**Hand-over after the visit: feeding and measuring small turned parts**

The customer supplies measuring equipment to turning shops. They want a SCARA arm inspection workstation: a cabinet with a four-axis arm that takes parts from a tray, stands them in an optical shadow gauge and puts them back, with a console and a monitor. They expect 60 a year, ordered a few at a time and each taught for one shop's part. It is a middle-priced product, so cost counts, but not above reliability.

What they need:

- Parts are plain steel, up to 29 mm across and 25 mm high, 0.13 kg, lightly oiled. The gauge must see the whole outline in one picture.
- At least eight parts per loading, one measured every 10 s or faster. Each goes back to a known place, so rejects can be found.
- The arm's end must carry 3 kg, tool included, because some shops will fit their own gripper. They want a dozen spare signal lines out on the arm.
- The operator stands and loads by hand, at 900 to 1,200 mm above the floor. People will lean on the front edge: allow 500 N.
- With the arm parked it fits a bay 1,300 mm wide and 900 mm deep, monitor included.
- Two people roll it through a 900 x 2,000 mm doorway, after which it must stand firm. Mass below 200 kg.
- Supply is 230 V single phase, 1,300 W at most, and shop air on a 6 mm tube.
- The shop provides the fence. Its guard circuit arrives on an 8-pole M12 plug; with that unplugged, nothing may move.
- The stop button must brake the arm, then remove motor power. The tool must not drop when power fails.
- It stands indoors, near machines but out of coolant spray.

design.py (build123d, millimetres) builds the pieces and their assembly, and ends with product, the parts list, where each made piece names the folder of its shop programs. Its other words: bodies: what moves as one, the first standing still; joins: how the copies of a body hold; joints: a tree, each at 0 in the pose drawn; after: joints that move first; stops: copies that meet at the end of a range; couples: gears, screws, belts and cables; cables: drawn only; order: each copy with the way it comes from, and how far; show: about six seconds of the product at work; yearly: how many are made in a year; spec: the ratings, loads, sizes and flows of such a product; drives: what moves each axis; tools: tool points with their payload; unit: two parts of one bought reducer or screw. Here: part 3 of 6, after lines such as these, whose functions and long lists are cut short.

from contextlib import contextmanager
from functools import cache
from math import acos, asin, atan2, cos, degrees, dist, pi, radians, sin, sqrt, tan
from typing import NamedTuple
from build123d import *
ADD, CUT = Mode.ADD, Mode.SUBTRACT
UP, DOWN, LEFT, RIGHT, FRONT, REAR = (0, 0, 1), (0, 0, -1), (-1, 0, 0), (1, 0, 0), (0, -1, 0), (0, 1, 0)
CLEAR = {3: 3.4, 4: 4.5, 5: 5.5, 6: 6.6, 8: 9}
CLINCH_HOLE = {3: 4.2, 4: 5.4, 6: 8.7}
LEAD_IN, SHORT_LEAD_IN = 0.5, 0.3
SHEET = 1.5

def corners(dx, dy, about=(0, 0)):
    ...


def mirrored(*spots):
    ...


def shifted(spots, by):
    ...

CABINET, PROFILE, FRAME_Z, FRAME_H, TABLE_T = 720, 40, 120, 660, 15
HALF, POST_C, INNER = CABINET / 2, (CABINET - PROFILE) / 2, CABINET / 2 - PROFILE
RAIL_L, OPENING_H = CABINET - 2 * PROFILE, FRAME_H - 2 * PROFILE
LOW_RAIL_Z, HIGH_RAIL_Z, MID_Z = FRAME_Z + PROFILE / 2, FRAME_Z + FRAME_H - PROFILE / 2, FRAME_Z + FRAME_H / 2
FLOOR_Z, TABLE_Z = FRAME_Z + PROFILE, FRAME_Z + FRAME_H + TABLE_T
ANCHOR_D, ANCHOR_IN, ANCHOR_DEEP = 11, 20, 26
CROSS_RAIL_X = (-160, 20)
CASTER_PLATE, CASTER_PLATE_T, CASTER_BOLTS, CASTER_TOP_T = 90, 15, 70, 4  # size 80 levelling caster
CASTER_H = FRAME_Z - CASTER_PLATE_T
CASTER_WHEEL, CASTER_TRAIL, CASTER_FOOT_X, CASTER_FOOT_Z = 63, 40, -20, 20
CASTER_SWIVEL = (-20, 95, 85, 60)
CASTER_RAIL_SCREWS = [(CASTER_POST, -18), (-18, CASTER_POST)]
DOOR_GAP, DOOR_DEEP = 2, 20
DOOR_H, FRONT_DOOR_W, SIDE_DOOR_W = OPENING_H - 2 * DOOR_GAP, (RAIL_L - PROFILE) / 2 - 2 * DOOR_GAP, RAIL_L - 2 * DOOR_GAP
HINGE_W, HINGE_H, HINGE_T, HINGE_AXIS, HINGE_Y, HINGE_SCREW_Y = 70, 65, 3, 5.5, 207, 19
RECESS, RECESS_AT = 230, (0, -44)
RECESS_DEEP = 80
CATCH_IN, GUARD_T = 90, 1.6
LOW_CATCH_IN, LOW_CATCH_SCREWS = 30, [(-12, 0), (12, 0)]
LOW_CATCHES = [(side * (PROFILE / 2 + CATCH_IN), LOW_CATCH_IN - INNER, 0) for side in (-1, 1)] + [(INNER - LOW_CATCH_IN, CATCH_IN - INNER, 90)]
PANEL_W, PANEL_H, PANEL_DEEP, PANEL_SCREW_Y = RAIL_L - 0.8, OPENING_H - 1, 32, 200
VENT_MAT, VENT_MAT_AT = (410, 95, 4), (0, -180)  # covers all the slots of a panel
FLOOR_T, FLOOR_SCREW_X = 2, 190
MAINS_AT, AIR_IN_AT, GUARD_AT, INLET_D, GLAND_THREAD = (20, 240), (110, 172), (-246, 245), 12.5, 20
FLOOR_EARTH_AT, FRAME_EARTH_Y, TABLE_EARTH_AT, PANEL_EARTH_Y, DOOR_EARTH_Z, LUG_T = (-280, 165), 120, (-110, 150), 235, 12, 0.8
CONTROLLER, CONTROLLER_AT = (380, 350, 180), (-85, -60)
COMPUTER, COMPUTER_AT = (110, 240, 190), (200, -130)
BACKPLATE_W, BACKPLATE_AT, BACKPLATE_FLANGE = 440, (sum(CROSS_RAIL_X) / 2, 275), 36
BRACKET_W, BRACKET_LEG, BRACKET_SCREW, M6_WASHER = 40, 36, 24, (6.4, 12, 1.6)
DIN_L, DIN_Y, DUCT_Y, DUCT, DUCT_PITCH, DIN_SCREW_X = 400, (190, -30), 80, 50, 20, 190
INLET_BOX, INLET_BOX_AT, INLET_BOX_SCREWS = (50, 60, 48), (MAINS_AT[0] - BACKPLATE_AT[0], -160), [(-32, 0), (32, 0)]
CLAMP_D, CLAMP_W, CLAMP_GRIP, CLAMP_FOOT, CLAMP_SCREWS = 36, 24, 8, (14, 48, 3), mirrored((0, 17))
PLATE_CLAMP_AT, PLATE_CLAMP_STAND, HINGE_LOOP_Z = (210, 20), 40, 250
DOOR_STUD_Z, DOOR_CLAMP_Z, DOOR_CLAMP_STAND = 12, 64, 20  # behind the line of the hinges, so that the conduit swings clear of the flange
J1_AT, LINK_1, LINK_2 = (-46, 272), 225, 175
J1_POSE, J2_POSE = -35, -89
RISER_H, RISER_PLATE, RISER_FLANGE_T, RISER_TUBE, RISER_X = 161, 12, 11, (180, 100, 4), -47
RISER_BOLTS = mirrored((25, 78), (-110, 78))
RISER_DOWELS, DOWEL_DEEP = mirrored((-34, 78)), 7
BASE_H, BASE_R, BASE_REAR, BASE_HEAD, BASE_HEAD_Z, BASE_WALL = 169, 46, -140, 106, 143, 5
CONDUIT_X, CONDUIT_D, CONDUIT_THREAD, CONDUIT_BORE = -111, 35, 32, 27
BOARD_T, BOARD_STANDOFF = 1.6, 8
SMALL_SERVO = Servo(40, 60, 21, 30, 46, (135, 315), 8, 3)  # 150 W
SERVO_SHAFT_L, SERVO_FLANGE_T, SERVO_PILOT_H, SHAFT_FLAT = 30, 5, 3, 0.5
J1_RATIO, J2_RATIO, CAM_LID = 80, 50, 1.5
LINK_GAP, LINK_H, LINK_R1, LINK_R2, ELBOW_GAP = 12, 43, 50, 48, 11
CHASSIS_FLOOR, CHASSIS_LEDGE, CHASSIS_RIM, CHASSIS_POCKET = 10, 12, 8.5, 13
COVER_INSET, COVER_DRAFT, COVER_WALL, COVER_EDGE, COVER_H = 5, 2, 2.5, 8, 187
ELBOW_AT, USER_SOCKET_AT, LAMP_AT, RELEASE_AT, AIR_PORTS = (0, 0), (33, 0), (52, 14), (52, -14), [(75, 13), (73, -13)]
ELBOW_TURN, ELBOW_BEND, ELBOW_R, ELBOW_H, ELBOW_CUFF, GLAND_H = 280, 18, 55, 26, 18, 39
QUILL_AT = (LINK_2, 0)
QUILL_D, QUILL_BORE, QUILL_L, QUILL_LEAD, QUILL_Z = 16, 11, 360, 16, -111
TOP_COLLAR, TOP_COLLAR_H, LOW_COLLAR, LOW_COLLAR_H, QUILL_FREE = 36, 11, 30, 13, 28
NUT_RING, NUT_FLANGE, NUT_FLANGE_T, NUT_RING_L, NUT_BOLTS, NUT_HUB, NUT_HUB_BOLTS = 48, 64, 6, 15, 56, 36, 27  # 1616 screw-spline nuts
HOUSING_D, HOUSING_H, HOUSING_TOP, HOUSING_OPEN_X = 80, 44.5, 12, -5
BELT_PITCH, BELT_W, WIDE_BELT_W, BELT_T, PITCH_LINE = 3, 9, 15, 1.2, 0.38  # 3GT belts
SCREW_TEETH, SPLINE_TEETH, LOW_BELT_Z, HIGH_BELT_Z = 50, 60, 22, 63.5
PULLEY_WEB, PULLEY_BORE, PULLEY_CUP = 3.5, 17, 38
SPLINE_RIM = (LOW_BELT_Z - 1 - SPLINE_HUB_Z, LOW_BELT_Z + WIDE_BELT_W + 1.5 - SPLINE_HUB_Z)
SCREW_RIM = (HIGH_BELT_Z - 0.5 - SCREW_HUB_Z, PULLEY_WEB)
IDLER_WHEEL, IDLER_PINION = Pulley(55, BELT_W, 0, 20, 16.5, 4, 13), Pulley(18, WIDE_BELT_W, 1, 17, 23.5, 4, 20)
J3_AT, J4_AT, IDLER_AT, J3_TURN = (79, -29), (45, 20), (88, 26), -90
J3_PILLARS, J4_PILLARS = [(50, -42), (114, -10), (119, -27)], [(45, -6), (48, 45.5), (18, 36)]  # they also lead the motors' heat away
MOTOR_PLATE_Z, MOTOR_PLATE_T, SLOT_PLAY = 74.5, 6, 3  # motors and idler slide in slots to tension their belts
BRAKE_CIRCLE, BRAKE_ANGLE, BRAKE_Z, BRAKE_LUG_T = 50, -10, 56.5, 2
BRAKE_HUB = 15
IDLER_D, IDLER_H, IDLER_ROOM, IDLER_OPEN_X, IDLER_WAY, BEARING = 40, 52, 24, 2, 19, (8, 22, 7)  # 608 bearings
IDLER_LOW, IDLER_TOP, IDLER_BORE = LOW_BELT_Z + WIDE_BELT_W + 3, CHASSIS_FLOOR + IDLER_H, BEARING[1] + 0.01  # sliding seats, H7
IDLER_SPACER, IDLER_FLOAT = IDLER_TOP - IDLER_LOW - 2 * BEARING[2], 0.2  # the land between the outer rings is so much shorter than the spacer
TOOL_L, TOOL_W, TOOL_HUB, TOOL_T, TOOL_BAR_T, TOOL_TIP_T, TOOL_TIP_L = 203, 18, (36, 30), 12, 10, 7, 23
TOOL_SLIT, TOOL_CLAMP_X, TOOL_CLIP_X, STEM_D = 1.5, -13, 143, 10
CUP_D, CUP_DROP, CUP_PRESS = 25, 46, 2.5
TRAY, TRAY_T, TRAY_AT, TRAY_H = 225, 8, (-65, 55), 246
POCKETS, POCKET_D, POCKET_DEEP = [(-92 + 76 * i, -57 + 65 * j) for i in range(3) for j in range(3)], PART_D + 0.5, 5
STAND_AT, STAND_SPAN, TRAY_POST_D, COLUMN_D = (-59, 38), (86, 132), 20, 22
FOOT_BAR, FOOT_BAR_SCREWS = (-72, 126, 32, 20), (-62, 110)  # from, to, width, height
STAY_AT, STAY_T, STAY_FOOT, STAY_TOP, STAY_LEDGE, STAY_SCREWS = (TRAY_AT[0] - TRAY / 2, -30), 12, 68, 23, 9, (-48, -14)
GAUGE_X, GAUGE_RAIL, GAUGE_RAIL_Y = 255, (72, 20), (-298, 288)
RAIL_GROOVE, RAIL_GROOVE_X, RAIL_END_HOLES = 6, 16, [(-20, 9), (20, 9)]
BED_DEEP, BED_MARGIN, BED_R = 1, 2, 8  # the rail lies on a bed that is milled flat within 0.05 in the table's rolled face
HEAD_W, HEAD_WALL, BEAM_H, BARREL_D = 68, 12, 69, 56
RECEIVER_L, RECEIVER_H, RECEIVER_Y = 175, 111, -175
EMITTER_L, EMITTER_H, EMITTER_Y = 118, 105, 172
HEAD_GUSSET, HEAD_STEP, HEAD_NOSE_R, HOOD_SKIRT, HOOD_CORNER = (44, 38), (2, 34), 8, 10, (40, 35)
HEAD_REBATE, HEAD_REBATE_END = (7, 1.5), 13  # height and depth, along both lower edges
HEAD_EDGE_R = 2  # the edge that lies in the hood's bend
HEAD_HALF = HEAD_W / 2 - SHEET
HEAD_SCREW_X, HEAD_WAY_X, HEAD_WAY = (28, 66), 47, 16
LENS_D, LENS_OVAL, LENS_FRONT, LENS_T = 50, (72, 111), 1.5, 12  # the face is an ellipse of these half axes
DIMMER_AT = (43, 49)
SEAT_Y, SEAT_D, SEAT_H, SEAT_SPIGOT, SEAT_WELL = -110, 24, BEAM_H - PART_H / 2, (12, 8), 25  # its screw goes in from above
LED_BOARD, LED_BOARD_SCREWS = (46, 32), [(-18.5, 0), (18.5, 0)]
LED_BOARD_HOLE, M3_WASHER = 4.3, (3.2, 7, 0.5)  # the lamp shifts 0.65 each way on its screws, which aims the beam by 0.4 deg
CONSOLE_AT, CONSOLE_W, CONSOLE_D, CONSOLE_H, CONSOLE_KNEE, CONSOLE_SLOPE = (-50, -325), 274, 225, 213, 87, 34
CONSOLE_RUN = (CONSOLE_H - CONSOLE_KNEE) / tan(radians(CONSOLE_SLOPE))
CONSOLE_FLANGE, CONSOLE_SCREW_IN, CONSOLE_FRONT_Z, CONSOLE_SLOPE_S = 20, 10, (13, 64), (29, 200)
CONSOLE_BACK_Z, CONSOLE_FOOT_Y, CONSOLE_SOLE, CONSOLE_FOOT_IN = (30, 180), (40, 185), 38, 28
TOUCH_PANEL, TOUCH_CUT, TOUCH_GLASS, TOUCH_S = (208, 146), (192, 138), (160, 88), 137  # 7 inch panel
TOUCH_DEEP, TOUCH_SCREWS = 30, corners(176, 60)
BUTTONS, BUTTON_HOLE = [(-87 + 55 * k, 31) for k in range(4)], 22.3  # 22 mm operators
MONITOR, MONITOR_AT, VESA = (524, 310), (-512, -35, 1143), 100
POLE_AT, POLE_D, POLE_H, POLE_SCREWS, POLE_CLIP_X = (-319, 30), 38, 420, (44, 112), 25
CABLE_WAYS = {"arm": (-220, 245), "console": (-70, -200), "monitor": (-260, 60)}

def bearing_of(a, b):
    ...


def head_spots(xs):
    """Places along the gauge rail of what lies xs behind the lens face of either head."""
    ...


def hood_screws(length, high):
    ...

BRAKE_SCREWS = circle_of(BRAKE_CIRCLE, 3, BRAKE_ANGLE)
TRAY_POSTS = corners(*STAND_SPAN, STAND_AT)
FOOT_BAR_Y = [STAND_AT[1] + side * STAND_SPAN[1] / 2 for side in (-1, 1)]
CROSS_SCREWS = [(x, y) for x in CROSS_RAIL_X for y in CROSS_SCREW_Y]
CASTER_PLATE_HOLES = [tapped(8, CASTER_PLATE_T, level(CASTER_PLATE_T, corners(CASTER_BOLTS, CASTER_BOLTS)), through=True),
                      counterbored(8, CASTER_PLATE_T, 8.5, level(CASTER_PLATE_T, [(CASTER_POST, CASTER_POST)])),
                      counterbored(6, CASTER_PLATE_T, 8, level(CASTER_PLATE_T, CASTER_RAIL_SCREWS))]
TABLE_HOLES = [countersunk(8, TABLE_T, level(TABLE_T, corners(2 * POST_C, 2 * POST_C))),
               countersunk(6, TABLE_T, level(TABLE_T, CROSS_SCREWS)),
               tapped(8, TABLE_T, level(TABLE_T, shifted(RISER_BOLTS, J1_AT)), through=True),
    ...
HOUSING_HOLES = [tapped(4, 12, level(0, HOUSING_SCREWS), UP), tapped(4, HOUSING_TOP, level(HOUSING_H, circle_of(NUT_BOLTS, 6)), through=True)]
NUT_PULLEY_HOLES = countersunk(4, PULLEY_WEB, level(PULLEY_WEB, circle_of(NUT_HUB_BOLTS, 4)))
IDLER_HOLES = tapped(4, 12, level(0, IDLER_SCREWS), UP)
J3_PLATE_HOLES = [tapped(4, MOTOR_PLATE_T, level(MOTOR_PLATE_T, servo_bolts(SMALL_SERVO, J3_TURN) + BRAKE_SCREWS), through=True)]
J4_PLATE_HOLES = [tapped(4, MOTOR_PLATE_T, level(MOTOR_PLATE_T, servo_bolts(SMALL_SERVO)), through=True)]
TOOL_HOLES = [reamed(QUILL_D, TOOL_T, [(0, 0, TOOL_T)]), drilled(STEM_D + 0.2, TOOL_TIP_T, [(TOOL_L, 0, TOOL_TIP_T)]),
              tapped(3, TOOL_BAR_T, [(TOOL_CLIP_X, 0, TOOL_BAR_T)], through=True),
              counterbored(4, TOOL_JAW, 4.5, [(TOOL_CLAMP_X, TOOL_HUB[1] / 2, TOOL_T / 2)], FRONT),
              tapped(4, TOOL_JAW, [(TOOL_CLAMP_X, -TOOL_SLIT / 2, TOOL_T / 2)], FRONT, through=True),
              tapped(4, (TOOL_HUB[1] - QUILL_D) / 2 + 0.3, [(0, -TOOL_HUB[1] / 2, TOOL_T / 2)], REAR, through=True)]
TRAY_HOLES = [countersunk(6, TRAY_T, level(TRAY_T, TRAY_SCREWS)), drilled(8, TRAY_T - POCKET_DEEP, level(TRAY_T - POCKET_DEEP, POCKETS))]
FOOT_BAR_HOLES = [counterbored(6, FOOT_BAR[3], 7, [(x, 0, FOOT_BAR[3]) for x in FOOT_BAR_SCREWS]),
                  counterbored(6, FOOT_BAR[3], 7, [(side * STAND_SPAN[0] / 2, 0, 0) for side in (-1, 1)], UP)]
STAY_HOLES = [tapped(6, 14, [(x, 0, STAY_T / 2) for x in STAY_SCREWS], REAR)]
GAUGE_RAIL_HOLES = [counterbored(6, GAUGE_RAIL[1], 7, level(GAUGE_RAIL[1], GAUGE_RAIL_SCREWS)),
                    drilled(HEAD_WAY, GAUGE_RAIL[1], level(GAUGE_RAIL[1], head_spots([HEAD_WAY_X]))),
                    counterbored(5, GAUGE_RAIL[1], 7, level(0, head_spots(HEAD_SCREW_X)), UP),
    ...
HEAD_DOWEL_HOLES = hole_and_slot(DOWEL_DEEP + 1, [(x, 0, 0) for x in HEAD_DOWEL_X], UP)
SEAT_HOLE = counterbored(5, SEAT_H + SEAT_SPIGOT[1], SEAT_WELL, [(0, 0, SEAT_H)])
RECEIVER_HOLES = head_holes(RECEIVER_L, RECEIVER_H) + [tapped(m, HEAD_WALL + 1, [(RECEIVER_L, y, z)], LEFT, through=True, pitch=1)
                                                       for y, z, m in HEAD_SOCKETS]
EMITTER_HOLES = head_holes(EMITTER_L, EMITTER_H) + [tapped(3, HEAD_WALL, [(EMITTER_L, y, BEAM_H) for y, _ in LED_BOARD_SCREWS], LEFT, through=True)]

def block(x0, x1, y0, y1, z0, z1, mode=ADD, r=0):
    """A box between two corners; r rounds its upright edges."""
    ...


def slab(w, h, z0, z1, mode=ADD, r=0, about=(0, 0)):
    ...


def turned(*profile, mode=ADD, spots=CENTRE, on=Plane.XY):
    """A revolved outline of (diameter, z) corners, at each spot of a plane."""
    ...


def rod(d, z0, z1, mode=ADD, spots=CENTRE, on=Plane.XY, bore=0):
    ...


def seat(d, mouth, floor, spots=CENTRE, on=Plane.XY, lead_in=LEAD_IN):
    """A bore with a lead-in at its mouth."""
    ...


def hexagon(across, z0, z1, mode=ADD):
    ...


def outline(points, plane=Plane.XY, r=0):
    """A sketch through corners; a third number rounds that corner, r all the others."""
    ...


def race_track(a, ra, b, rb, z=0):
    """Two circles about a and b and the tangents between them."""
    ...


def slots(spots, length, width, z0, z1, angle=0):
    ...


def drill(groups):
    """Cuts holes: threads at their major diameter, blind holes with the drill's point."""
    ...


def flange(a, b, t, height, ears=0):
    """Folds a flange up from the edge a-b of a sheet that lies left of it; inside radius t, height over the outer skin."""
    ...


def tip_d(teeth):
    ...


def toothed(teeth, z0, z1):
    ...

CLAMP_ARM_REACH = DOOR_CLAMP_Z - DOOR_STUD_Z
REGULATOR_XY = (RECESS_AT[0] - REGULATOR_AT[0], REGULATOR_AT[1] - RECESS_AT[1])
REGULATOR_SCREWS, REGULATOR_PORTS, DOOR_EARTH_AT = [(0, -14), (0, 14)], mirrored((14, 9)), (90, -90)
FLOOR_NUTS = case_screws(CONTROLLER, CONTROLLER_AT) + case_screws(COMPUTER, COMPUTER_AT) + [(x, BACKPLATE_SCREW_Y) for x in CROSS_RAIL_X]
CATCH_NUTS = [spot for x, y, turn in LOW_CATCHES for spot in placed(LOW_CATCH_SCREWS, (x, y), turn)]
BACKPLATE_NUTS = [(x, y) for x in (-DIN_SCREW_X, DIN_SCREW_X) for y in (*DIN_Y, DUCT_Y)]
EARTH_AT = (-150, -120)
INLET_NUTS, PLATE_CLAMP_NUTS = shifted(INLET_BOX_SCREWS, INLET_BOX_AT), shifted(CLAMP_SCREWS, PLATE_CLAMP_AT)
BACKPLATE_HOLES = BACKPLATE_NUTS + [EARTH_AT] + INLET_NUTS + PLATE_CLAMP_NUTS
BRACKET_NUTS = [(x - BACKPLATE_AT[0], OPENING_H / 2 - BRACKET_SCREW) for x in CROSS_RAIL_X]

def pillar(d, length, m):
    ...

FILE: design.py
@cache
def make_nut_housing():
    """C-shaped: centres on the spline nut's flange, carries the screw nut, and lets the second belt out."""
    with BuildPart() as housing:
        turned((0, 0), (HOUSING_D, 0), (HOUSING_D, HOUSING_H - 2), (HOUSING_D - 4, HOUSING_H), (0, HOUSING_H))
        seat(NUT_FLANGE, 0, HOUSING_H - HOUSING_TOP)
        seat(NUT_RING, HOUSING_H, 0)
        block(-HOUSING_D, HOUSING_OPEN_X, -HOUSING_D, HOUSING_D, 0, HOUSING_H - HOUSING_TOP, CUT)
        drill(HOUSING_HOLES)
    return housing.part


def nut_pulley(teeth, z0, z1):
    """z = 0 lies on the nut, which it grips by a pilot."""
    toothed(teeth, z0, z1)
    seat(NUT_HUB, z0, 0)
    rod(PULLEY_BORE, z0, z1, CUT)
    drill([NUT_PULLEY_HOLES])


@cache
def make_spline_pulley():
    """A cup, into which the screw nut dips."""
    with BuildPart() as pulley:
        nut_pulley(SPLINE_TEETH, *SPLINE_RIM)
        seat(PULLEY_CUP, SPLINE_RIM[1], PULLEY_WEB)
    return pulley.part


@cache
def make_screw_pulley():
    with BuildPart() as pulley:
        nut_pulley(SCREW_TEETH, *SCREW_RIM)
    return pulley.part


PINION_TOP, IDLER_FLAT_L = LOW_BELT_Z + WIDE_BELT_W + 0.5, 7.5
IDLER_ENDS = (LOW_BELT_Z + WIDE_BELT_W - IDLER_PINION.hub_end, HIGH_BELT_Z + IDLER_WHEEL.hub_end)
IDLER_JOURNAL, IDLER_SEAT, IDLER_SHOULDER, IDLER_FLANGE = BEARING[0] + 0.005, BEARING[0] - 0.02, 11, 20
IDLER_LOW_END = [(IDLER_SEAT - 1, IDLER_ENDS[0]), (IDLER_SEAT, IDLER_ENDS[0] + LEAD_IN), (IDLER_SEAT, PINION_TOP), (IDLER_FLANGE, PINION_TOP)]
IDLER_HIGH_END = [(IDLER_SEAT - 1, IDLER_ENDS[1]), (IDLER_SEAT, IDLER_ENDS[1] - LEAD_IN), (IDLER_SEAT, IDLER_TOP + LEAD_IN), (IDLER_JOURNAL, IDLER_TOP),
                  (IDLER_JOURNAL, IDLER_LOW), (IDLER_SHOULDER, IDLER_LOW), (IDLER_SHOULDER, IDLER_LOW - 1), (IDLER_FLANGE, IDLER_LOW - 1)]


@cache
def make_idler_shaft():
    """In the forearm's heights; its flange keeps the second belt on the pinion."""
    low, high = IDLER_ENDS
    with BuildPart() as shaft:
        turned((0, low), *IDLER_LOW_END, *IDLER_HIGH_END[::-1], (0, high))
        for z in (low, high - IDLER_FLAT_L):
            block(BEARING[0] / 2 - SHAFT_FLAT, 6, -4, 4, z, z + IDLER_FLAT_L, CUT)
    return shaft.part


@cache
def make_idler_housing():
    """Holds the bearings between pinion and wheel; it is open toward the quill, on +x, for the second belt."""
    low = IDLER_LOW - CHASSIS_FLOOR
    with BuildPart() as housing:
        turned((IDLER_WAY, 0), (IDLER_D, 0), (IDLER_D, IDLER_H - 1), (IDLER_D - 2, IDLER_H), (IDLER_WAY, IDLER_H))
        seat(IDLER_ROOM, 0, low)
        seat(IDLER_BORE, low, low + BEARING[2] + IDLER_FLOAT)
        seat(IDLER_BORE, IDLER_H, IDLER_H - BEARING[2])
        block(IDLER_OPEN_X, IDLER_D, -IDLER_D, IDLER_D, 0, low - 1, CUT)
        drill([IDLER_HOLES])
    return housing.part


@cache
def make_stock_pulley(size):
    """z = 0 is the belt's edge away from the hub."""
    with BuildPart() as pulley:
        toothed(size.teeth, -0.5, size.belt + 0.5)
        for z in (size.belt + 0.5, -1.5)[:size.flanges]:
            rod(tip_d(size.teeth) + 4, z, z + 1)
        rod(size.hub, size.belt + 0.5, size.hub_end)
        rod(SMALL_SERVO.shaft, -2, size.hub_end, CUT)
        rod(size.screw, 0, size.hub, CUT, [(0, size.screw_z)], Plane.YZ)
    return pulley.part


@cache
def make_belt(a, pulley, b, teeth):
    """The belt's back on the tips of two pulleys; its teeth are left off"""
    ra, rb = tip_d(pulley.teeth) / 2, tip_d(teeth) / 2
    with BuildPart() as belt:
        extrude(race_track(a, ra + BELT_T, b, rb + BELT_T), pulley.belt)
        extrude(race_track(a, ra, b, rb), pulley.belt, mode=CUT)
    return belt.part


def motor_plate(points, motor, pillars, holes, toward):
    extrude(outline(points, r=5), MOTOR_PLATE_T)
    rod(SMALL_SERVO.pilot + 0.2, 0, MOTOR_PLATE_T, CUT)
    slots(shifted(pillars, (-motor[0], -motor[1])), CLEAR[4] + SLOT_PLAY, CLEAR[4], 0, MOTOR_PLATE_T, bearing_of(motor, toward))
    drill(holes)


@cache
def make_j3_plate():
    with BuildPart() as plate:
        motor_plate([(-37, -21), (-20, -25), (22, -24), (51, -5), (45, 27), (-11, 30), (-23, 18), (-23, -2), (-37, -7)], J3_AT, J3_PILLARS,
                    J3_PLATE_HOLES, QUILL_AT)
    return plate.part


@cache
def make_j4_plate():
    with BuildPart() as plate:
        motor_plate([(-35, 9), (-23, 3), (-23, -21), (-8, -33), (5, -33), (23, -15), (23, 22), (10, 32), (-4, 32), (-35, 23)], J4_AT, J4_PILLARS,
                    J4_PLATE_HOLES, IDLER_AT)
    return plate.part


@cache
def make_brake():
    """Spring-applied; z = 0 is its top."""
    with BuildPart() as brake:
        rod(40, -20, 0)
        for x, y in BRAKE_SCREWS:
            extrude(race_track((0, 0), 9, (x, y), 4.5, -BRAKE_LUG_T), BRAKE_LUG_T)
        rod(CLEAR[4], -BRAKE_LUG_T, 0, CUT, BRAKE_SCREWS)
        rod(19.4, -20, 0, CUT)
        rod(34.2, -7.1, -3.9, CUT)
    return brake.part


@cache
def make_brake_hub():
    with BuildPart() as hub:
        slab(BRAKE_HUB, BRAKE_HUB, -8, 0, r=3)
        rod(SMALL_SERVO.shaft, -8, 0, CUT)
        rod(3, 0, BRAKE_HUB / 2, CUT, [(0, -4)], Plane.YZ)
    return hub.part


@cache
def make_brake_disc():
    with BuildPart() as disc:
        rod(34, -7, -4)
        slab(BRAKE_HUB + 0.05, BRAKE_HUB + 0.05, -7, -4, CUT, 3)
    return disc.part


# ---------------------------------------------------------------- arm: tool

@cache
def tool_plan():
    x, y, w = TOOL_HUB[0] / 2, TOOL_HUB[1] / 2, TOOL_W / 2
    return outline([(-x - 2, -y, 3), (x - 4, -y, 6), (x + 8, -w, 12), (TOOL_L + 12, -w, 8), (TOOL_L + 12, w, 8), (x + 8, w, 12), (x - 4, y, 6),
                    (-x - 2, y, 3)])


@cache
def make_tool_bar():
    with BuildPart() as bar:
        extrude(tool_plan(), TOOL_T)
        block(TOOL_HUB[0] / 2, 2 * TOOL_L, -20, 20, TOOL_BAR_T, TOOL_T, CUT)
        block(TOOL_L - TOOL_TIP_L, 2 * TOOL_L, -20, 20, TOOL_TIP_T, TOOL_T, CUT)
        block(-TOOL_HUB[0], 0, -TOOL_SLIT / 2, TOOL_SLIT / 2, 0, TOOL_T, CUT)
        drill(TOOL_HOLES)
    return bar.part


@cache
def make_suction_stem():
    """z = 0 is the bar's underside."""
    with BuildPart() as stem:
        hexagon(15, -9, 0)
        turned((0, -30), (9, -30), (9, -22), (13, -22), (13, -18), (9, -18), (9, -9), (STEM_D, -9), (STEM_D, 17), (8, 21), (8, 32), (0, 32))
        rod(2.5, -30, 32, CUT)
        rod(4.1, 22, 32, CUT)
    return stem.part


@cache
def make_suction_cup():
    with BuildPart() as cup:
        turned((8.7, -22), (16, -22), (17, -32), (24, -36), (18, -40), (CUP_D, -CUP_DROP), (CUP_D - 3, -CUP_DROP), (14, -40), (19, -36), (8.7, -32))
    return cup.part


@cache
def make_tube_clip():
    with BuildPart() as clip:
        block(-5, 5, -5, 9, 0, 1.5)
        block(-5, 5, 4, 12, 0, 10, r=1)
        rod(4.6, -5, 5, CUT, [(8, 6)], Plane.YZ)
        rod(CLEAR[3], 0, 1.5, CUT)
    return clip.part


# ---------------------------------------------------------------- tray

@cache
def make_tray():
    with BuildPart() as tray:
        slab(TRAY, TRAY, 0, TRAY_T, r=6)
        seat(POCKET_D, TRAY_T, TRAY_T - POCKET_DEEP, POCKETS)
        drill(TRAY_HOLES)
    return tray.part


TRAY_POST_L, COLUMN_L = TRAY_H - TRAY_T - FOOT_BAR[3], TRAY_H - TRAY_T

@cache
def make_tray_post():
    with BuildPart() as post:
        pillar(TRAY_POST_D, TRAY_POST_L, 6)
    return post.part


@cache
def make_tray_column():
    with BuildPart() as column:
        pillar(COLUMN_D, COLUMN_L, 6)
    return column.part


@cache
def make_foot_bar():
    x0, x1, w, h = FOOT_BAR
    with BuildPart() as bar:
        block(x0, x1, -w / 2, w / 2, 0, h, r=3)
        drill(FOOT_BAR_HOLES)
    return bar.part


@cache
def make_tray_stay():
    """Stands on its y = 0 edge; the tray's left edge lies on its ledge."""
    ledge = TRAY_H - TRAY_T
    with BuildPart() as stay:
        extrude(outline([(-STAY_FOOT, 0), (STAY_LEDGE, 0), (STAY_LEDGE, ledge), (-4, ledge, 3.5), (-4, TRAY_H), (-STAY_TOP, TRAY_H, 3)]), STAY_T)
        drill(STAY_HOLES)
    return stay.part


# ---------------------------------------------------------------- gauge

@cache
def make_gauge_rail():
    w, h = GAUGE_RAIL
    with BuildPart() as rail:
        block(-w / 2, w / 2, *GAUGE_RAIL_Y, 0, h, r=3)
        seat(SEAT_SPIGOT[0], h, h - SEAT_SPIGOT[1] - 0.5, [(0, SEAT_Y)])
        for x in (-RAIL_GROOVE_X, RAIL_GROOVE_X):
            block(x - RAIL_GROOVE / 2, x + RAIL_GROOVE / 2, *GAUGE_RAIL_Y, h - RAIL_GROOVE, h, CUT)
        drill(GAUGE_RAIL_HOLES)
    return rail.part


@cache
def make_part_seat():
    spigot, deep = SEAT_SPIGOT[0] - 0.02, SEAT_SPIGOT[1]
    with BuildPart() as anvil:
        turned((0, -deep), (spigot - 1, -deep), (spigot, LEAD_IN - deep), (spigot, 0), (SEAT_D, 0), (SEAT_D, SEAT_H - LEAD_IN), (SEAT_D - 1, SEAT_H),
               (0, SEAT_H))
        drill([SEAT_HOLE])
    return anvil.part


def head_side(length, high):
    """A head's frame from the side: lens wall at x = 0, floor, and end wall with its gusset. The hood lies on both walls."""
    wall, (run, rise), (step, chin) = HEAD_WALL, HEAD_GUSSET, HEAD_STEP
    return [(step, 0), (length, 0, 2), (length, high, HEAD_NOSE_R), (length - wall, high), (length - wall, rise, 10), (length - run, wall, 10),
            (wall, wall, 10), (wall, high), (0, high), (0, chin + 6), (step, chin, 10)]


def head_rebate(length):
    """The centres of the rebate's round ends along the frame's foot; it runs out past the lens wall."""
    return -HEAD_REBATE[0] - 1, length - HEAD_REBATE_END - HEAD_REBATE[0]


LENS_FACE = Plane((0, 0, BEAM_H), z_dir=RIGHT)


def head_frame(length, high, holes, bend):
    """bend: the side on which the hood is folded down."""
    extrude(outline(head_side(length, high), Plane.XZ.offset(-HEAD_HALF)), 2 * HEAD_HALF)
    section = [(-bend * HEAD_HALF, 0), (bend * HEAD_HALF, 0), (bend * HEAD_HALF, high, HEAD_EDGE_R), (-bend * HEAD_HALF, high)]
    extrude(outline(section, Plane.YZ), length, mode=Mode.INTERSECT)
    start, end = head_rebate(length)
    for side in (-1, 1):
        with BuildSketch(Plane(((start + end) / 2, side * HEAD_HALF, 0), RIGHT, (0, -side, 0))) as rebate:
            SlotCenterToCenter(end - start, 2 * HEAD_REBATE[0])
        extrude(rebate.sketch, HEAD_REBATE[1], mode=CUT)
    seat(BARREL_D, 0, HEAD_WALL, on=LENS_FACE)
    drill(holes + [HEAD_DOWEL_HOLES])


@cache
def make_receiver_frame():
    with BuildPart() as frame:
        head_frame(RECEIVER_L, RECEIVER_H, RECEIVER_HOLES, 1)
    return frame.part


@cache
def make_emitter_frame():
    with BuildPart() as frame:
        head_frame(EMITTER_L, EMITTER_H, EMITTER_HOLES, -1)
    return frame.part


def head_skin(length, top):
    """The side view of a head's covers, cut away at the gusset and rounded inside the frame's nose."""
    end, (run, rise) = length - SHEET, HOOD_CORNER
    return [(0, HOOD_SKIRT), (end - run, HOOD_SKIRT), (end, HOOD_SKIRT + rise), (end, top, HEAD_NOSE_R - SHEET), (0, top)]


def head_hood(length, high, side):
    """Top and one side of a head; z = 0 is its top and z points down. One sheet over both sides is too deep for the brake"""
    y, end = HEAD_W / 2 - 2 * SHEET, length - HEAD_NOSE_R
    block(0, end, *sorted((side * y, -side * HEAD_W / 2)), 0, SHEET)
    flange(*[(end, side * y), (0, side * y)][::side], SHEET, HEAD_NOSE_R)
    skin = Plane((0, side * (HEAD_W / 2 - SHEET / 2), high + SHEET), RIGHT, REAR)
    extrude(outline(head_skin(length, high - SHEET), skin), SHEET / 2, both=True)
    rod(CLEAR[3], -HEAD_W, HEAD_W, CUT, [(x, high + SHEET - z) for x, z in hood_screws(length, high)], Plane.XZ)


@cache
def make_receiver_hood():
    with BuildPart() as hood:
        head_hood(RECEIVER_L, RECEIVER_H, -1)
    return hood.part


@cache
def make_emitter_hood():
    with BuildPart() as hood:
        head_hood(EMITTER_L, EMITTER_H, 1)
    return hood.part


def head_cheek(length, high):
    extrude(outline(head_skin(length, high)), SHEET)
    rod(CLEAR[3], 0, SHEET, CUT, hood_screws(length, high))


@cache
def make_receiver_side():
    with BuildPart() as side:
        head_cheek(RECEIVER_L, RECEIVER_H)
    return side.part


@cache
def make_emitter_side():
    with BuildPart() as side:
        head_cheek(EMITTER_L, EMITTER_H)
        rod(8.3, 0, SHEET, CUT, [DIMMER_AT])
    return side.part


@cache
def make_barrel(length, tail, bore):
    """Telecentric lens or collimator; z = 0 is the shoulder behind its rim."""
    d = BARREL_D - 0.03
    with BuildPart() as barrel:
        turned((LENS_D, -0.5), (58, -0.5), (58, -2), (60, -2), (60, 0), (d, 0), (d, 30), (tail, length - 18), (tail, length), (bore, length),
               (bore, length - 18), (LENS_D, 28))
    return barrel.part


@cache
def make_lens():
    with BuildPart() as lens:
        with BuildSketch(Plane.XZ):
            with Locations((0, LENS_FRONT)):
                Ellipse(*LENS_OVAL, align=(Align.CENTER, Align.MIN))
                Rectangle(LENS_D / 2, LENS_T, align=Align.MIN, mode=Mode.INTERSECT)
        revolve(axis=Axis.Z)
    return lens.part


@cache
def make_camera():
    with BuildPart() as camera:
        slab(29, 29, 0, 30, r=2)
        rod(12, 0, 8, CUT)
    return camera.part


@cache
def make_head_socket(m, high):
    with BuildPart() as socket:
        hexagon(m + 4, 0, 3)
        rod(m, -11, 0)
        rod(m + 3, 3, high)
        rod(m - 1, 4, high, CUT)
    return socket.part


@cache
def make_dimmer_knob():
    with BuildPart() as knob:
        turned((0, -9), (7.4, -9), (8.9, -SHEET - 0.05), (8.2, -SHEET - 0.05), (8.2, 0), (11, 0), (11, 2), (6, 2), (6, 8), (10, 8), (10, 20), (8, 22),
               (0, 22))
        slab(3, 10, -9, 0, CUT)
    return knob.part


@cache
def make_led_board():
    with BuildPart() as board:
        slab(*LED_BOARD, 0, BOARD_T)
        rod(LED_BOARD_HOLE, 0, BOARD_T, CUT, LED_BOARD_SCREWS)
    return board.part


# ---------------------------------------------------------------- console and monitor

SLOPE = Plane((0, 0, CONSOLE_KNEE), RIGHT, (0, -sin(radians(CONSOLE_SLOPE)), cos(radians(CONSOLE_SLOPE))))
CONSOLE_FRONT, CONSOLE_BACK = Plane.XZ, Plane((0, CONSOLE_D, 0), LEFT, REAR)
CONSOLE_SCREWS = [(plane, [(side * (CONSOLE_W / 2 - CONSOLE_SCREW_IN), s) for side in (-1, 1) for s in rows])
                  for plane, rows in ((CONSOLE_FRONT, CONSOLE_FRONT_Z), (SLOPE, CONSOLE_SLOPE_S), (CONSOLE_BACK, CONSOLE_BACK_Z))]


def console_side(inset, floor):
    """The console's side view (y, z), inset from its skin."""
    slip = inset * tan(radians(90 - CONSOLE_SLOPE) / 2), inset * tan(radians(CONSOLE_SLOPE) / 2)
    return [(inset, floor), (CONSOLE_D - inset, floor), (CONSOLE_D - inset, CONSOLE_H - inset), (CONSOLE_RUN + slip[1], CONSOLE_H - inset),
            (inset, CONSOLE_KNEE - slip[0])]


@cache
def make_console_hood():
    with BuildPart() as hood:
        for inset, floor, mode in ((0, 0.5, ADD), (SHEET, 0, CUT)):
            side = console_side(inset, floor)
            extrude(outline(side[:2] + [(*p, 2 * SHEET - inset) for p in side[2:]], Plane.YZ), CONSOLE_W / 2, both=True, mode=mode)
        for plane, spots in CONSOLE_SCREWS:
            rod(CLEAR[4], -SHEET, 0, CUT, spots, plane)
        rod(BUTTON_HOLE, -SHEET, 0, CUT, BUTTONS, SLOPE)
        with BuildSketch(SLOPE):
            with Locations((0, TOUCH_S)):
                RectangleRounded(*TOUCH_CUT, 1)
        extrude(amount=-SHEET, mode=CUT)
    return hood.part


CHEEK = Plane.YZ.offset(-CONSOLE_W / 2)


@cache
def make_left_cheek():
    """Flat in its own plane: x runs to the rear, y up, and the flanges point inward."""
    side = console_side(3 * SHEET, 2 * SHEET)
    with BuildPart() as cheek:
        extrude(outline(side), SHEET)
        for k in (0, 1, 3, 4):
            a, b = Vector(side[k]), Vector(side[(k + 1) % 5])
            relief = (b - a).normalized() * 0.5
            flange(tuple(a + relief)[:2], tuple(b - relief)[:2], SHEET, CONSOLE_FLANGE if k else CONSOLE_SOLE)
        for plane, spots in CONSOLE_SCREWS:
            rod(CLINCH_HOLE[4], -2 * SHEET, -SHEET, CUT, spots, Plane(CHEEK.location.inverse() * plane.location))
        rod(CLEAR[4], -SHEET, 0, CUT, [(y, CONSOLE_FOOT_IN) for y in CONSOLE_FOOT_Y], Plane.XZ)
    return cheek.part


@cache
def make_right_cheek():
    with BuildPart() as cheek:
        add(mirror(make_left_cheek(), Plane.YZ, mode=Mode.PRIVATE))
    return cheek.part


@cache
def make_touch_panel():
    with BuildPart() as panel:
        slab(*TOUCH_PANEL, 0, 6, r=4)
        chamfer(panel.edges().group_by(Axis.Z)[-1], 1.5)
        slab(TOUCH_CUT[0] - 0.6, TOUCH_CUT[1] - 0.6, -TOUCH_DEEP, 0, r=2)
        slab(TOUCH_PANEL[0] - 12, TOUCH_PANEL[1] - 18, 5, 6, CUT, 2, (0, 3))
        rod(4, -TOUCH_DEEP, 8 - TOUCH_DEEP, CUT, TOUCH_SCREWS)
    return panel.part


@cache
def make_touch_front():
    with BuildPart() as front:
        slab(TOUCH_PANEL[0] - 12, TOUCH_PANEL[1] - 18, 5, 6, r=2, about=(0, 3))
        slab(*TOUCH_GLASS, 5, 6, CUT, about=(0, 3))
    return front.part


@cache
def make_glass(w, h):
    with BuildPart() as glass:
        slab(w, h, 0, 0.8)
    return glass.part


@cache
def make_touch_clamp():
    with BuildPart() as clamp:
        block(TOUCH_CUT[0] / 2, TOUCH_CUT[0] / 2 + 6, -40, 40, -TOUCH_DEEP, -SHEET)
        block(TOUCH_CUT[0] / 2 - 14, TOUCH_CUT[0] / 2 + 6, -40, 40, -TOUCH_DEEP - 2, -TOUCH_DEEP)
        rod(CLEAR[4], -TOUCH_DEEP - 2, -TOUCH_DEEP, CUT, TOUCH_SCREWS)
    return clamp.part


@cache
def make_operator():
    """Bezel and contact block of a 22 mm button."""
    with BuildPart() as body:
        turned((0, -42), (20, -42), (20, -14), (22, -14), (22, 0), (30, 0), (30, 7), (28, 11), (25, 11), (25, 6), (0, 6))
    return body.part


@cache
def make_button_cap():
    with BuildPart() as cap:
        rod(25, 6, 13)
        fillet(cap.edges().group_by(Axis.Z)[-1], 1.5)
    return cap.part


@cache
def make_mushroom():
    with BuildPart() as head:
        turned((0, 6), (25, 6), (25, 12), (30, 14), (30, 22), (40, 24), (40, 30), (35, 34), (20, 36), (0, 36.5))
    return head.part


@cache
def make_monitor():
    """Its face is z = 0."""
    w, h = MONITOR
    with BuildPart() as monitor:
        slab(w, h, -12, 0, r=3)
        extrude(outline(corners(380, 210, (0, -20)), Plane.XY.offset(-12), 30), -22, taper=30)
        slab(w - 8, h - 20, -0.8, 0, CUT, about=(0, 6))
        rod(4, -34, -24, CUT, corners(VESA, VESA))
    return monitor.part


@cache
def make_pole():
    with BuildPart() as pole:
        slab(POLE_SCREWS[0] + 20, POLE_SCREWS[1] + 20, 0, 5, r=8)
        rod(POLE_D - 4, 0, 125)
        turned((0, 125), (POLE_D, 125), (POLE_D, POLE_H - 2), (POLE_D - 4, POLE_H), (0, POLE_H))
        rod(POLE_D - 10, 5, POLE_H - 3, CUT)
        block(POLE_D / 2 - 4, POLE_CLIP_X + 6, -10, 10, 142, 160, r=3)
        slots([(POLE_CLIP_X, 0)], 14.5, 7, 142, 160, 90)
        rod(CLEAR[6], 0, 5, CUT, corners(*POLE_SCREWS))
    return pole.part


@cache
def make_monitor_arm():
    """Collar, arm and VESA 100 plate, about the pole at the monitor's middle height."""
    x, y = MONITOR_AT[0] - POLE_AT[0], MONITOR_AT[1] + 34 - POLE_AT[1]
    with BuildPart() as arm:
        rod(POLE_D + 14, -28, 28)
        extrude(race_track((0, 0), 15, (x, y + 22), 15, -18), 36)
        block(x - 18, x + 18, y + 2, y + 20, -22, 22)
        block(x - 58, x + 58, y, y + 3, -58, 58)
        rod(POLE_D, -28, 28, CUT)
        rod(CLEAR[4], -y - 3, -y, CUT, corners(VESA, VESA, (x, 0)), Plane.XZ)
    return arm.part


# ---------------------------------------------------------------- where each copy stands, in the order of assembly

AT, BODIES, JOINS, ORDER = {}, {"cabinet": []}, [], [[]]
FLIP = Rot(180, 0, 0)


def copies(name, places, body="cabinet"):
    """Names further copies of a piece, and gives them their places and their body."""
    first = len(AT.setdefault(name, []))
    AT[name] += places
    names = [f"{name}-{first + k + 1}" for k in range(len(places))]
    BODIES.setdefault(body, []).extend(names)
    return names


def step(names, way, travel):
    ORDER[-1].append({"put": names, "from": list(way), "travel": travel})
    return names


def winding(names, *moves):
    """A way in of several moves, told from the place outward."""
    ORDER[-1].append({"put": names, "path": [[round(v, 3) for v in move] for move in moves]})


def put(name, places, body="cabinet", way=None, travel=40):
    """Puts copies in, each from its own +z unless a way is given."""
    names, ways = copies(name, places, body), {}
    for copy, place in zip(names, places):
        ways.setdefault(tuple(way or heading(place)), []).append(copy)
    for direction, some in ways.items():
        step(some, direction, travel)
    return names


@contextmanager
def aside(name, way, travel, *further):
    """Steps that are done on the bench; the group then goes in as one, by further moves if its way is not straight."""
    ORDER.append([])
    yield
    steps = ORDER.pop()
    ORDER[-1].append({"group": name, "steps": steps})
    if further:
        winding(["@" + name], Vector(way) * travel, *further)
    else:
        step(["@" + name], way, travel)


def join(names, other, how):
    JOINS.extend([name, other, how] for name in names)


def point(frame, *p):
    return [round(v, 3) for v in (frame * Pos(*p)).position]


def heading(frame, way=UP):
    return [round(v, 6) + 0 for v in (frame * Pos(*way)).position - frame.position]


def frame_at(origin, x_dir, z_dir):
    return Plane(origin, x_dir, z_dir).location


def on(frame, spots, z=0, turn=Location()):
    return [frame * Pos(x, y, z) * turn for x, y in spots]


def in_holes(frame, holes, lift=0):
    """Screws at the mouths of holes, or at the floors of their counterbores."""
    z = lift - (holes.counterbore[1] if holes.counterbore else 0)
    return [frame * Plane(p, z_dir=-Vector(holes.along)).location * Pos(0, 0, z) for p in holes.points]


WORLD = Location()
TABLE = Pos(0, 0, TABLE_Z)
BASE = Pos(*J1_AT, TABLE_Z + RISER_H)
J1 = BASE * Pos(0, 0, BASE_H)
LINK = J1 * Pos(0, 0, LINK_GAP) * Rot(0, 0, J1_POSE)
FOREARM = LINK * Pos(LINK_1, 0, LINK_H + ELBOW_GAP) * Rot(0, 0, J2_POSE)
QUILL = FOREARM * Pos(*QUILL_AT)
SPINDLE = QUILL * Rot(0, 0, 180 - J1_POSE - J2_POSE)
TOOL = SPINDLE * Pos(0, 0, QUILL_Z + QUILL_FREE - TOOL_T)
BASE_PANEL = BASE * frame_at((BASE_REAR - SHEET, 0, 0), REAR, RIGHT)
TOP_PLATE = FOREARM * Pos(0, 0, COVER_H)
ELBOW = TOP_PLATE * Pos(*ELBOW_AT) * Rot(0, 0, ELBOW_TURN)
GLAND = J1 * Pos(CONDUIT_X, 0) * Rot(0, 0, J1_POSE + J2_POSE + ELBOW_TURN)
BACKPLATE = frame_at((*BACKPLATE_AT, MID_Z), RIGHT, FRONT)
CONSOLE = TABLE * Pos(*CONSOLE_AT)
DESK = CONSOLE * SLOPE.location
BED = TABLE * Pos(GAUGE_X, 0, -BED_DEEP)
GAUGE = BED * Pos(0, 0, GAUGE_RAIL[1])
RECEIVER, EMITTER = GAUGE * Pos(0, RECEIVER_Y) * Rot(0, 0, -90), GAUGE * Pos(0, EMITTER_Y) * Rot(0, 0, 90)
SCREEN = frame_at(MONITOR_AT, RIGHT, FRONT)
DOOR_X = (PROFILE / 2 + INNER) / 2
DOORS = {"left door": (frame_at((-DOOR_X, -HALF, MID_Z), RIGHT, REAR), FRONT_DOOR_W),
         "right door": (frame_at((DOOR_X, -HALF, MID_Z), LEFT, REAR), FRONT_DOOR_W),
         "side door": (frame_at((HALF, 0, MID_Z), FRONT, LEFT), SIDE_DOOR_W)}
SIDE_DOOR = DOORS["side door"][0]
RECESS_BACK = SIDE_DOOR * Pos(*RECESS_AT, SHEET + RECESS_DEEP) * FLIP * Rot(0, 0, 180)
REGULATOR, DOOR_EARTH = RECESS_BACK * Pos(*REGULATOR_XY, SHEET), RECESS_BACK * Pos(*DOOR_EARTH_AT) * FLIP * Rot(0, 0, -90)
CLAMP_ARM = SIDE_DOOR * frame_at((SHEET - SIDE_DOOR_W / 2, 0, DOOR_STUD_Z), UP, RIGHT)
DOOR_CLAMP, PLATE_CLAMP = CLAMP_ARM * Pos(CLAMP_ARM_REACH, 0) * FLIP, BACKPLATE * Pos(*PLATE_CLAMP_AT)
HINGES = {door: on(frame, mirrored((-width / 2 - DOOR_GAP, HINGE_Y)), 0, FLIP) for door, (frame, width) in DOORS.items()}
PANELS = [frame_at((-HALF, 0, MID_Z), REAR, RIGHT), frame_at((0, HALF, MID_Z), RIGHT, FRONT)]
CASTERS = corners(CABINET - CASTER_PLATE, CABINET - CASTER_PLATE)
CASTER_PLATES = [Pos(x, y, FRAME_Z) * Rot(0, 0, degrees(atan2(y, x)) + 45) * FLIP for x, y in CASTERS]

# Slot nuts, each on the face of its profile, with its x along the slot
HINGE_NUTS = [place * Rot(0, 0, 90) for hinges in HINGES.values() for hinge in hinges for place in on(hinge, mirrored((-PROFILE / 2, HINGE_SCREW_Y)))]
PANEL_NUTS = [panel * frame_at((side * INNER, y, PROFILE / 2), REAR, (-side, 0, 0)) for panel in PANELS for side in (-1, 1)
              for y in (-PANEL_SCREW_Y, PANEL_SCREW_Y)]
FLOOR_SLOT_NUTS = [Rot(0, 0, a) * frame_at((x, -INNER, LOW_RAIL_Z), RIGHT, REAR) for a in (0, 90, 180, 270) for x in (-FLOOR_SCREW_X, FLOOR_SCREW_X)]
CASTER_NUTS = [plate * Pos(x, y) * Rot(0, 0, 90 * (x > y)) for plate in CASTER_PLATES for x, y in CASTER_RAIL_SCREWS]
CATCHES = [frame_at((side * (PROFILE / 2 + CATCH_IN), -INNER, HIGH_RAIL_Z), LEFT, REAR) for side in (-1, 1)]
CATCHES.append(frame_at((INNER, CATCH_IN - INNER, HIGH_RAIL_Z), FRONT, LEFT))
TABLE_NUTS = [frame_at((x, y, TABLE_Z - TABLE_T), REAR, UP) for x, y in CROSS_SCREWS]
BACKPLATE_SLOT_NUTS = [frame_at((x, BACKPLATE_AT[1] - BRACKET_SCREW, HIGH_RAIL_Z - PROFILE / 2), REAR, DOWN) for x in CROSS_RAIL_X]
FRAME_EARTH = frame_at((CROSS_RAIL_X[0], FRAME_EARTH_Y, HIGH_RAIL_Z - PROFILE / 2), LEFT, DOWN)
RAIL_NUTS = FLOOR_SLOT_NUTS + CASTER_NUTS + CATCHES + TABLE_NUTS + BACKPLATE_SLOT_NUTS + [FRAME_EARTH * Rot(0, 0, 90)]

# Earth lugs, each with its tail along its y
TABLE_EARTH, FLOOR_EARTH = frame_at((*TABLE_EARTH_AT, TABLE_Z - TABLE_T), LEFT, DOWN), Pos(*FLOOR_EARTH_AT, FLOOR_Z)
PANEL_EARTHS = [panel * frame_at((PANEL_W / 2 - SHEET, PANEL_EARTH_Y, PROFILE / 2), FRONT, LEFT) for panel in PANELS]
DOOR_EARTHS = {door: frame_at((side * (INNER - DOOR_GAP - SHEET), DOOR_EARTH_Z - HALF, MID_Z), (0, -side, 0), (-side, 0, 0))
               for door, side in (("left door", -1), ("right door", 1))}


def earth_stud(lug, sheet, t, body="cabinet"):
    """A stud pressed into a sheet from behind, with its lug and lock nut."""
    join(put("Earth stud", [lug * Pos(0, 0, -t)], body, heading(lug, DOWN), 12), sheet, "press")
    put("Earth lug", [lug], body, travel=12)
    put("Lock nut M4", [lug * Pos(0, 0, LUG_T)], body, travel=12)


def slide_nuts(places, profile, length):
    """Slides nuts into a profile's slots from its nearer end, the inmost first."""
    depth = lambda place: (profile.inverse() * place).position.Z - length / 2
    for place in sorted(places, key=lambda place: abs(depth(place))):
        put("Slot nut", [place], way=heading(profile, UP if depth(place) > 0 else DOWN), travel=length / 2 + 20)


def lies_in(profile, length, place):
    p = (profile.inverse() * place).position
    return max(abs(p.X), abs(p.Y)) < PROFILE / 2 + 0.1 and 0 < p.Z < length


ANCHORS = []


def beam(label, name, start, along, face, way, travel, length=RAIL_L, later=()):
    """A profile with its slot nuts and two anchor connectors, whose heads then slide into the slots of its neighbours."""
    profile = frame_at(start, Vector(face).cross(Vector(along)), along)
    with aside(label, way, travel):
        put(name, [profile])
        slide_nuts([place for place in RAIL_NUTS if lies_in(profile, length, place) and place not in later], profile, length)
        ANCHORS.extend(profile * frame_at((0, 0, z), UP, REAR) for z in (ANCHOR_IN, length - ANCHOR_IN))
        put("Anchor barrel", ANCHORS[-2:])
        put("Anchor pin", [profile * Rot(0, 180, 0), profile * Pos(0, 0, length)])


# Frame
POSTS = corners(2 * POST_C, 2 * POST_C)
put("Corner post", on(WORLD, POSTS, FRAME_Z))
beam("left low rail", "Rail", (-POST_C, -INNER, LOW_RAIL_Z), REAR, LEFT, UP, FRAME_H)
beam("right low rail", "Rail", (POST_C, -INNER, LOW_RAIL_Z), REAR, RIGHT, UP, FRAME_H)
beam("rear low rail", "Rail", (-INNER, POST_C, LOW_RAIL_Z), RIGHT, REAR, UP, FRAME_H)
for height in sorted({round(place.position.Z) for place in HINGE_NUTS + PANEL_NUTS}):
    put("Slot nut", [place for place in HINGE_NUTS + PANEL_NUTS if round(place.position.Z) == height], way=UP, travel=FRAME_H)
with aside("front and top of frame", UP, FRAME_H + 20):
    beam("front high rail", "Rail", (-INNER, -POST_C, HIGH_RAIL_Z), RIGHT, FRONT, UP, 40, later=CATCHES)
    beam("right cross rail", "Rail", (CROSS_RAIL_X[1], -INNER, HIGH_RAIL_Z), REAR, RIGHT, RIGHT, HALF)
    put("Slot nut", CATCHES[:1], way=LEFT, travel=HALF)
    put("Slot nut", CATCHES[1:2], way=RIGHT, travel=HALF)
    beam("left cross rail", "Rail", (CROSS_RAIL_X[0], -INNER, HIGH_RAIL_Z), REAR, LEFT, LEFT, HALF)
    beam("rear high rail", "Rail", (-INNER, POST_C, HIGH_RAIL_Z), RIGHT, REAR, RIGHT, HALF)
    beam("centre post", "Centre post", (0, -POST_C, FLOOR_Z), UP, FRONT, RIGHT, HALF, OPENING_H)
    beam("front low rail", "Rail", (-INNER, -POST_C, LOW_RAIL_Z), RIGHT, FRONT, RIGHT, HALF)
beam("left high rail", "Rail", (-POST_C, -INNER, HIGH_RAIL_Z), REAR, LEFT, UP, 60)
beam("right high rail", "Rail", (POST_C, -INNER, HIGH_RAIL_Z), REAR, RIGHT, UP, 60)
put("Anchor screw", ANCHORS, travel=25)  # tightened once the frame stands square; each pin's head then clamps the lips of its slot

# Floor and casters
with aside("floor", DOWN, 80):
    put("Floor pan", [Pos(0, 0, FLOOR_Z) * FLIP])
    join(put("Clinch nut M6", on(WORLD, FLOOR_NUTS, FLOOR_Z - FLOOR_T, FLIP)), "Floor pan-1", "press")
    join(put("Clinch nut M4", on(WORLD, CATCH_NUTS, FLOOR_Z - FLOOR_T, FLIP)), "Floor pan-1", "press")
    earth_stud(FLOOR_EARTH, "Floor pan-1", FLOOR_T)
    put("Inlet gland", on(WORLD, [MAINS_AT], FLOOR_Z))
    put("Air inlet", on(WORLD, [AIR_IN_AT], FLOOR_Z))
    put("Gland nut", on(WORLD, [MAINS_AT], FLOOR_Z - FLOOR_T, FLIP))
    put("Guard socket", on(WORLD, [GUARD_AT], FLOOR_Z - FLOOR_T, FLIP))
    put("Panel nut M12", on(WORLD, [AIR_IN_AT], FLOOR_Z - FLOOR_T, FLIP) + on(WORLD, [GUARD_AT], FLOOR_Z))
put("Button screw M6x12", [nut * Pos(0, 0, (RAIL_L - PANEL_W) / 2 + FLOOR_T) for nut in FLOOR_SLOT_NUTS])
put("Caster plate", CASTER_PLATES)
put("Cap screw M8x25", [place for plate in CASTER_PLATES for place in in_holes(plate, CASTER_PLATE_HOLES[1])])
put("Cap screw M6x16", [place for plate in CASTER_PLATES for place in in_holes(plate, CASTER_PLATE_HOLES[2])])
for spot, swivel in zip(CASTERS, CASTER_SWIVEL):
    fork = Pos(*spot) * Rot(0, 0, swivel)
    step(copies("Caster top", [Pos(*spot)]) + copies("Caster body", [fork])
         + copies("Caster wheel", [fork * Pos(CASTER_TRAIL, 0, CASTER_WHEEL / 2) * Rot(90, 0, 0)])
         + copies("Caster foot", [fork * Pos(CASTER_FOOT_X, 0)]) + copies("Caster thumbwheel", [fork * Pos(CASTER_FOOT_X, 0)]), DOWN, 40)
    for x, y in corners(CASTER_BOLTS, CASTER_BOLTS):
        winding(copies("Cap screw M8x14", on(Pos(*spot), [(x, y)], CASTER_H - CASTER_TOP_T, FLIP)), (0, 0, -14.5), (x, y, 0), (0, 0, -100))

# Electrics
MODULES = {"Line filter": (0, [-160], 45, 75), "Terminal block": (0, [-100], 64, 72),  # rail, places, width, depth
           "Contactor": (0, [-40, 20], 45, 85), "Power supply": (0, [100], 55, 110),
           "Safety relay": (1, [-160], 45, 100), "Logic controller": (1, [-60], 130, 80),
           "Network switch": (1, [60], 30, 80), "Vacuum ejector": (1, [140], 36, 75)}
for k, (x, y) in enumerate(BRACKET_NUTS):
    with aside(f"backplate bracket {k + 1}", DOWN, 40):
        (bracket,) = put("Backplate bracket", on(BACKPLATE, [(x, y + BRACKET_SCREW)]))
        join(put("Clinch nut M6", on(BACKPLATE, [(x, y)], FLOOR_T)), bracket, "press")
put("Button screw M6x12", [nut * Pos(0, 0, FLOOR_T) for nut in BACKPLATE_SLOT_NUTS])
with aside("backplate", REAR, 260):
    put("Backplate", [BACKPLATE * FLIP])
    join(put("Clinch nut M4", on(BACKPLATE, BACKPLATE_HOLES, -FLOOR_T, FLIP)), "Backplate-1", "press")
    rails = put("DIN rail", on(BACKPLATE, [(0, y) for y in DIN_Y]))
    put("Wire duct", on(BACKPLATE, [(0, DUCT_Y)]))
    put("Earth lug", on(BACKPLATE, [EARTH_AT]))
    put("Button screw M4x6", [BACKPLATE * Pos(x, y, 1.5 if y == DUCT_Y else 1) for x, y in BACKPLATE_NUTS] + on(BACKPLATE, [EARTH_AT], LUG_T))
    put("Inlet terminal", on(BACKPLATE, [INLET_BOX_AT]))
    put("Plate cable clamp", [PLATE_CLAMP])
    put("Button screw M4x8", on(BACKPLATE, INLET_NUTS, 2) + on(BACKPLATE, PLATE_CLAMP_NUTS, CLAMP_FOOT[2]), travel=60)
    for name, (row, xs, _, _) in MODULES.items():
        for x in xs:
            join(put(name, on(BACKPLATE, [(x, DIN_Y[row])])), rails[row], "snap")
put("Button screw M6x8", on(WORLD, FLOOR_NUTS[-2:], FLOOR_Z + FLOOR_T))
put("Washer M6", on(BACKPLATE, BRACKET_NUTS, -FLOOR_T, FLIP))
put("Button screw M6x12", on(BACKPLATE, BRACKET_NUTS, -FLOOR_T - M6_WASHER[2], FLIP))
put("Arm controller", [Pos(*CONTROLLER_AT, FLOOR_Z)], way=LEFT, travel=500)
put("Measuring computer", [Pos(*COMPUTER_AT, FLOOR_Z)], way=RIGHT, travel=260)
put("Button screw M6x8", on(WORLD, FLOOR_NUTS[:-2], FLOOR_Z + 2))
put("Door catch", CATCHES)
put("Button screw M6x12", [catch * Pos(0, 0, 3) for catch in CATCHES])
for x, y, turn in LOW_CATCHES:
    catch = Pos(x, y, FLOOR_Z) * Rot(0, 0, turn)
    put("Low door catch", [catch], way=heading(catch, FRONT), travel=2 * PROFILE + LOW_CATCH_IN)
put("Button screw M4x8", on(WORLD, CATCH_NUTS, FLOOR_Z + 3))
put("Frame earth lug", [FRAME_EARTH])
put("Button screw M6x10", [FRAME_EARTH * Pos(0, 0, LUG_T)])
for k, (panel, lug) in enumerate(zip(PANELS, PANEL_EARTHS)):
    with aside(f"side panel {k + 1}", heading(panel, DOWN), 60):
        earth_stud(lug, *put("Side panel", [panel]), SHEET)
        join(put("Vent mat", on(panel, [VENT_MAT_AT], 0, FLIP)), f"Side panel-{k + 1}", "glue")
put("Button screw M6x12", [nut * Pos(0, 0, (RAIL_L - PANEL_W) / 2 + SHEET) for nut in PANEL_NUTS], travel=20)

# Table and tray
with aside("table", UP, 40):
    put("Table", [Pos(0, 0, TABLE_Z - TABLE_T)])
    put("Earth lug", [TABLE_EARTH])
    put("Button screw M4x6", [TABLE_EARTH * Pos(0, 0, LUG_T)])
    put("Tray column", on(TABLE, [STAND_AT]))
    put("Tray stay", [TABLE * frame_at((STAY_AT[0], STAY_AT[1] + STAY_T / 2, 0), RIGHT, FRONT)], way=UP)
    put("Cap screw M6x25", on(TABLE, [p[:2] for p in TABLE_HOLES[6].points], -TABLE_T, FLIP))
put("Countersunk screw M8x35", on(TABLE, POSTS))
put("Countersunk screw M6x25", on(TABLE, CROSS_SCREWS))
for way, name in (("arm", "Arm cable entry"), ("console", "Grommet"), ("monitor", "Monitor cable entry")):
    join(put(name, on(TABLE, [CABLE_WAYS[way]])), "Table-1", "press")
join(put("Cable bush", on(BED, head_spots([HEAD_WAY_X])), way=DOWN), "Table-1", "press")
FOOT_BARS = on(TABLE, [(STAND_AT[0], y) for y in FOOT_BAR_Y])
for k, bar in enumerate(FOOT_BARS):
    with aside(f"tray foot {k + 1}", UP, 40):
        put("Foot bar", [bar])
        put("Tray post", on(bar, [p[:2] for p in FOOT_BAR_HOLES[1].points], FOOT_BAR[3]))
        put("Cap screw M6x25", in_holes(bar, FOOT_BAR_HOLES[1]))
    put("Cap screw M6x25", in_holes(bar, FOOT_BAR_HOLES[0]))
put("Tray", on(TABLE, [TRAY_AT], TRAY_H - TRAY_T))
put("Countersunk screw M6x20", on(TABLE, TRAY_POSTS + [STAND_AT], TRAY_H))

# Riser: fillet welds round both ends of the tube. Each pair of dowels is m6, driven into H7 in one piece; the other slips on by a hole and a slot.
RISER = TABLE * Pos(*J1_AT)
join(put("Dowel 6x16", on(RISER, RISER_DOWELS, -DOWEL_DEEP)), "Table-1", "press")
with aside("riser", UP, 40):
    put("Riser foot", [RISER])
    put("Riser tube", [RISER * Pos(RISER_X, 0, RISER_FLANGE_T)])
    put("Riser top", [RISER * Pos(0, 0, RISER_H - RISER_FLANGE_T)])
    join(["Riser foot-1", "Riser top-1"], "Riser tube-1", "weld")
put("Cap screw M8x25", on(RISER, RISER_BOLTS, RISER_FLANGE_T), travel=30)


def servo(axis, size, frame, body):
    """Stator, rotor and encoder of one motor."""
    step(copies(f"{size} stator", [frame], body) + copies(f"{size} encoder", [frame], body) + copies(f"{size} rotor", [frame], f"{axis} rotor"),
         heading(frame, DOWN), 50)


def wave_generator(axis, frame, tip, screw):
    put(f"{axis} wave generator", [frame], f"{axis} rotor")
    put(screw, [frame * Pos(0, 0, tip + CAM_LID)], f"{axis} rotor")
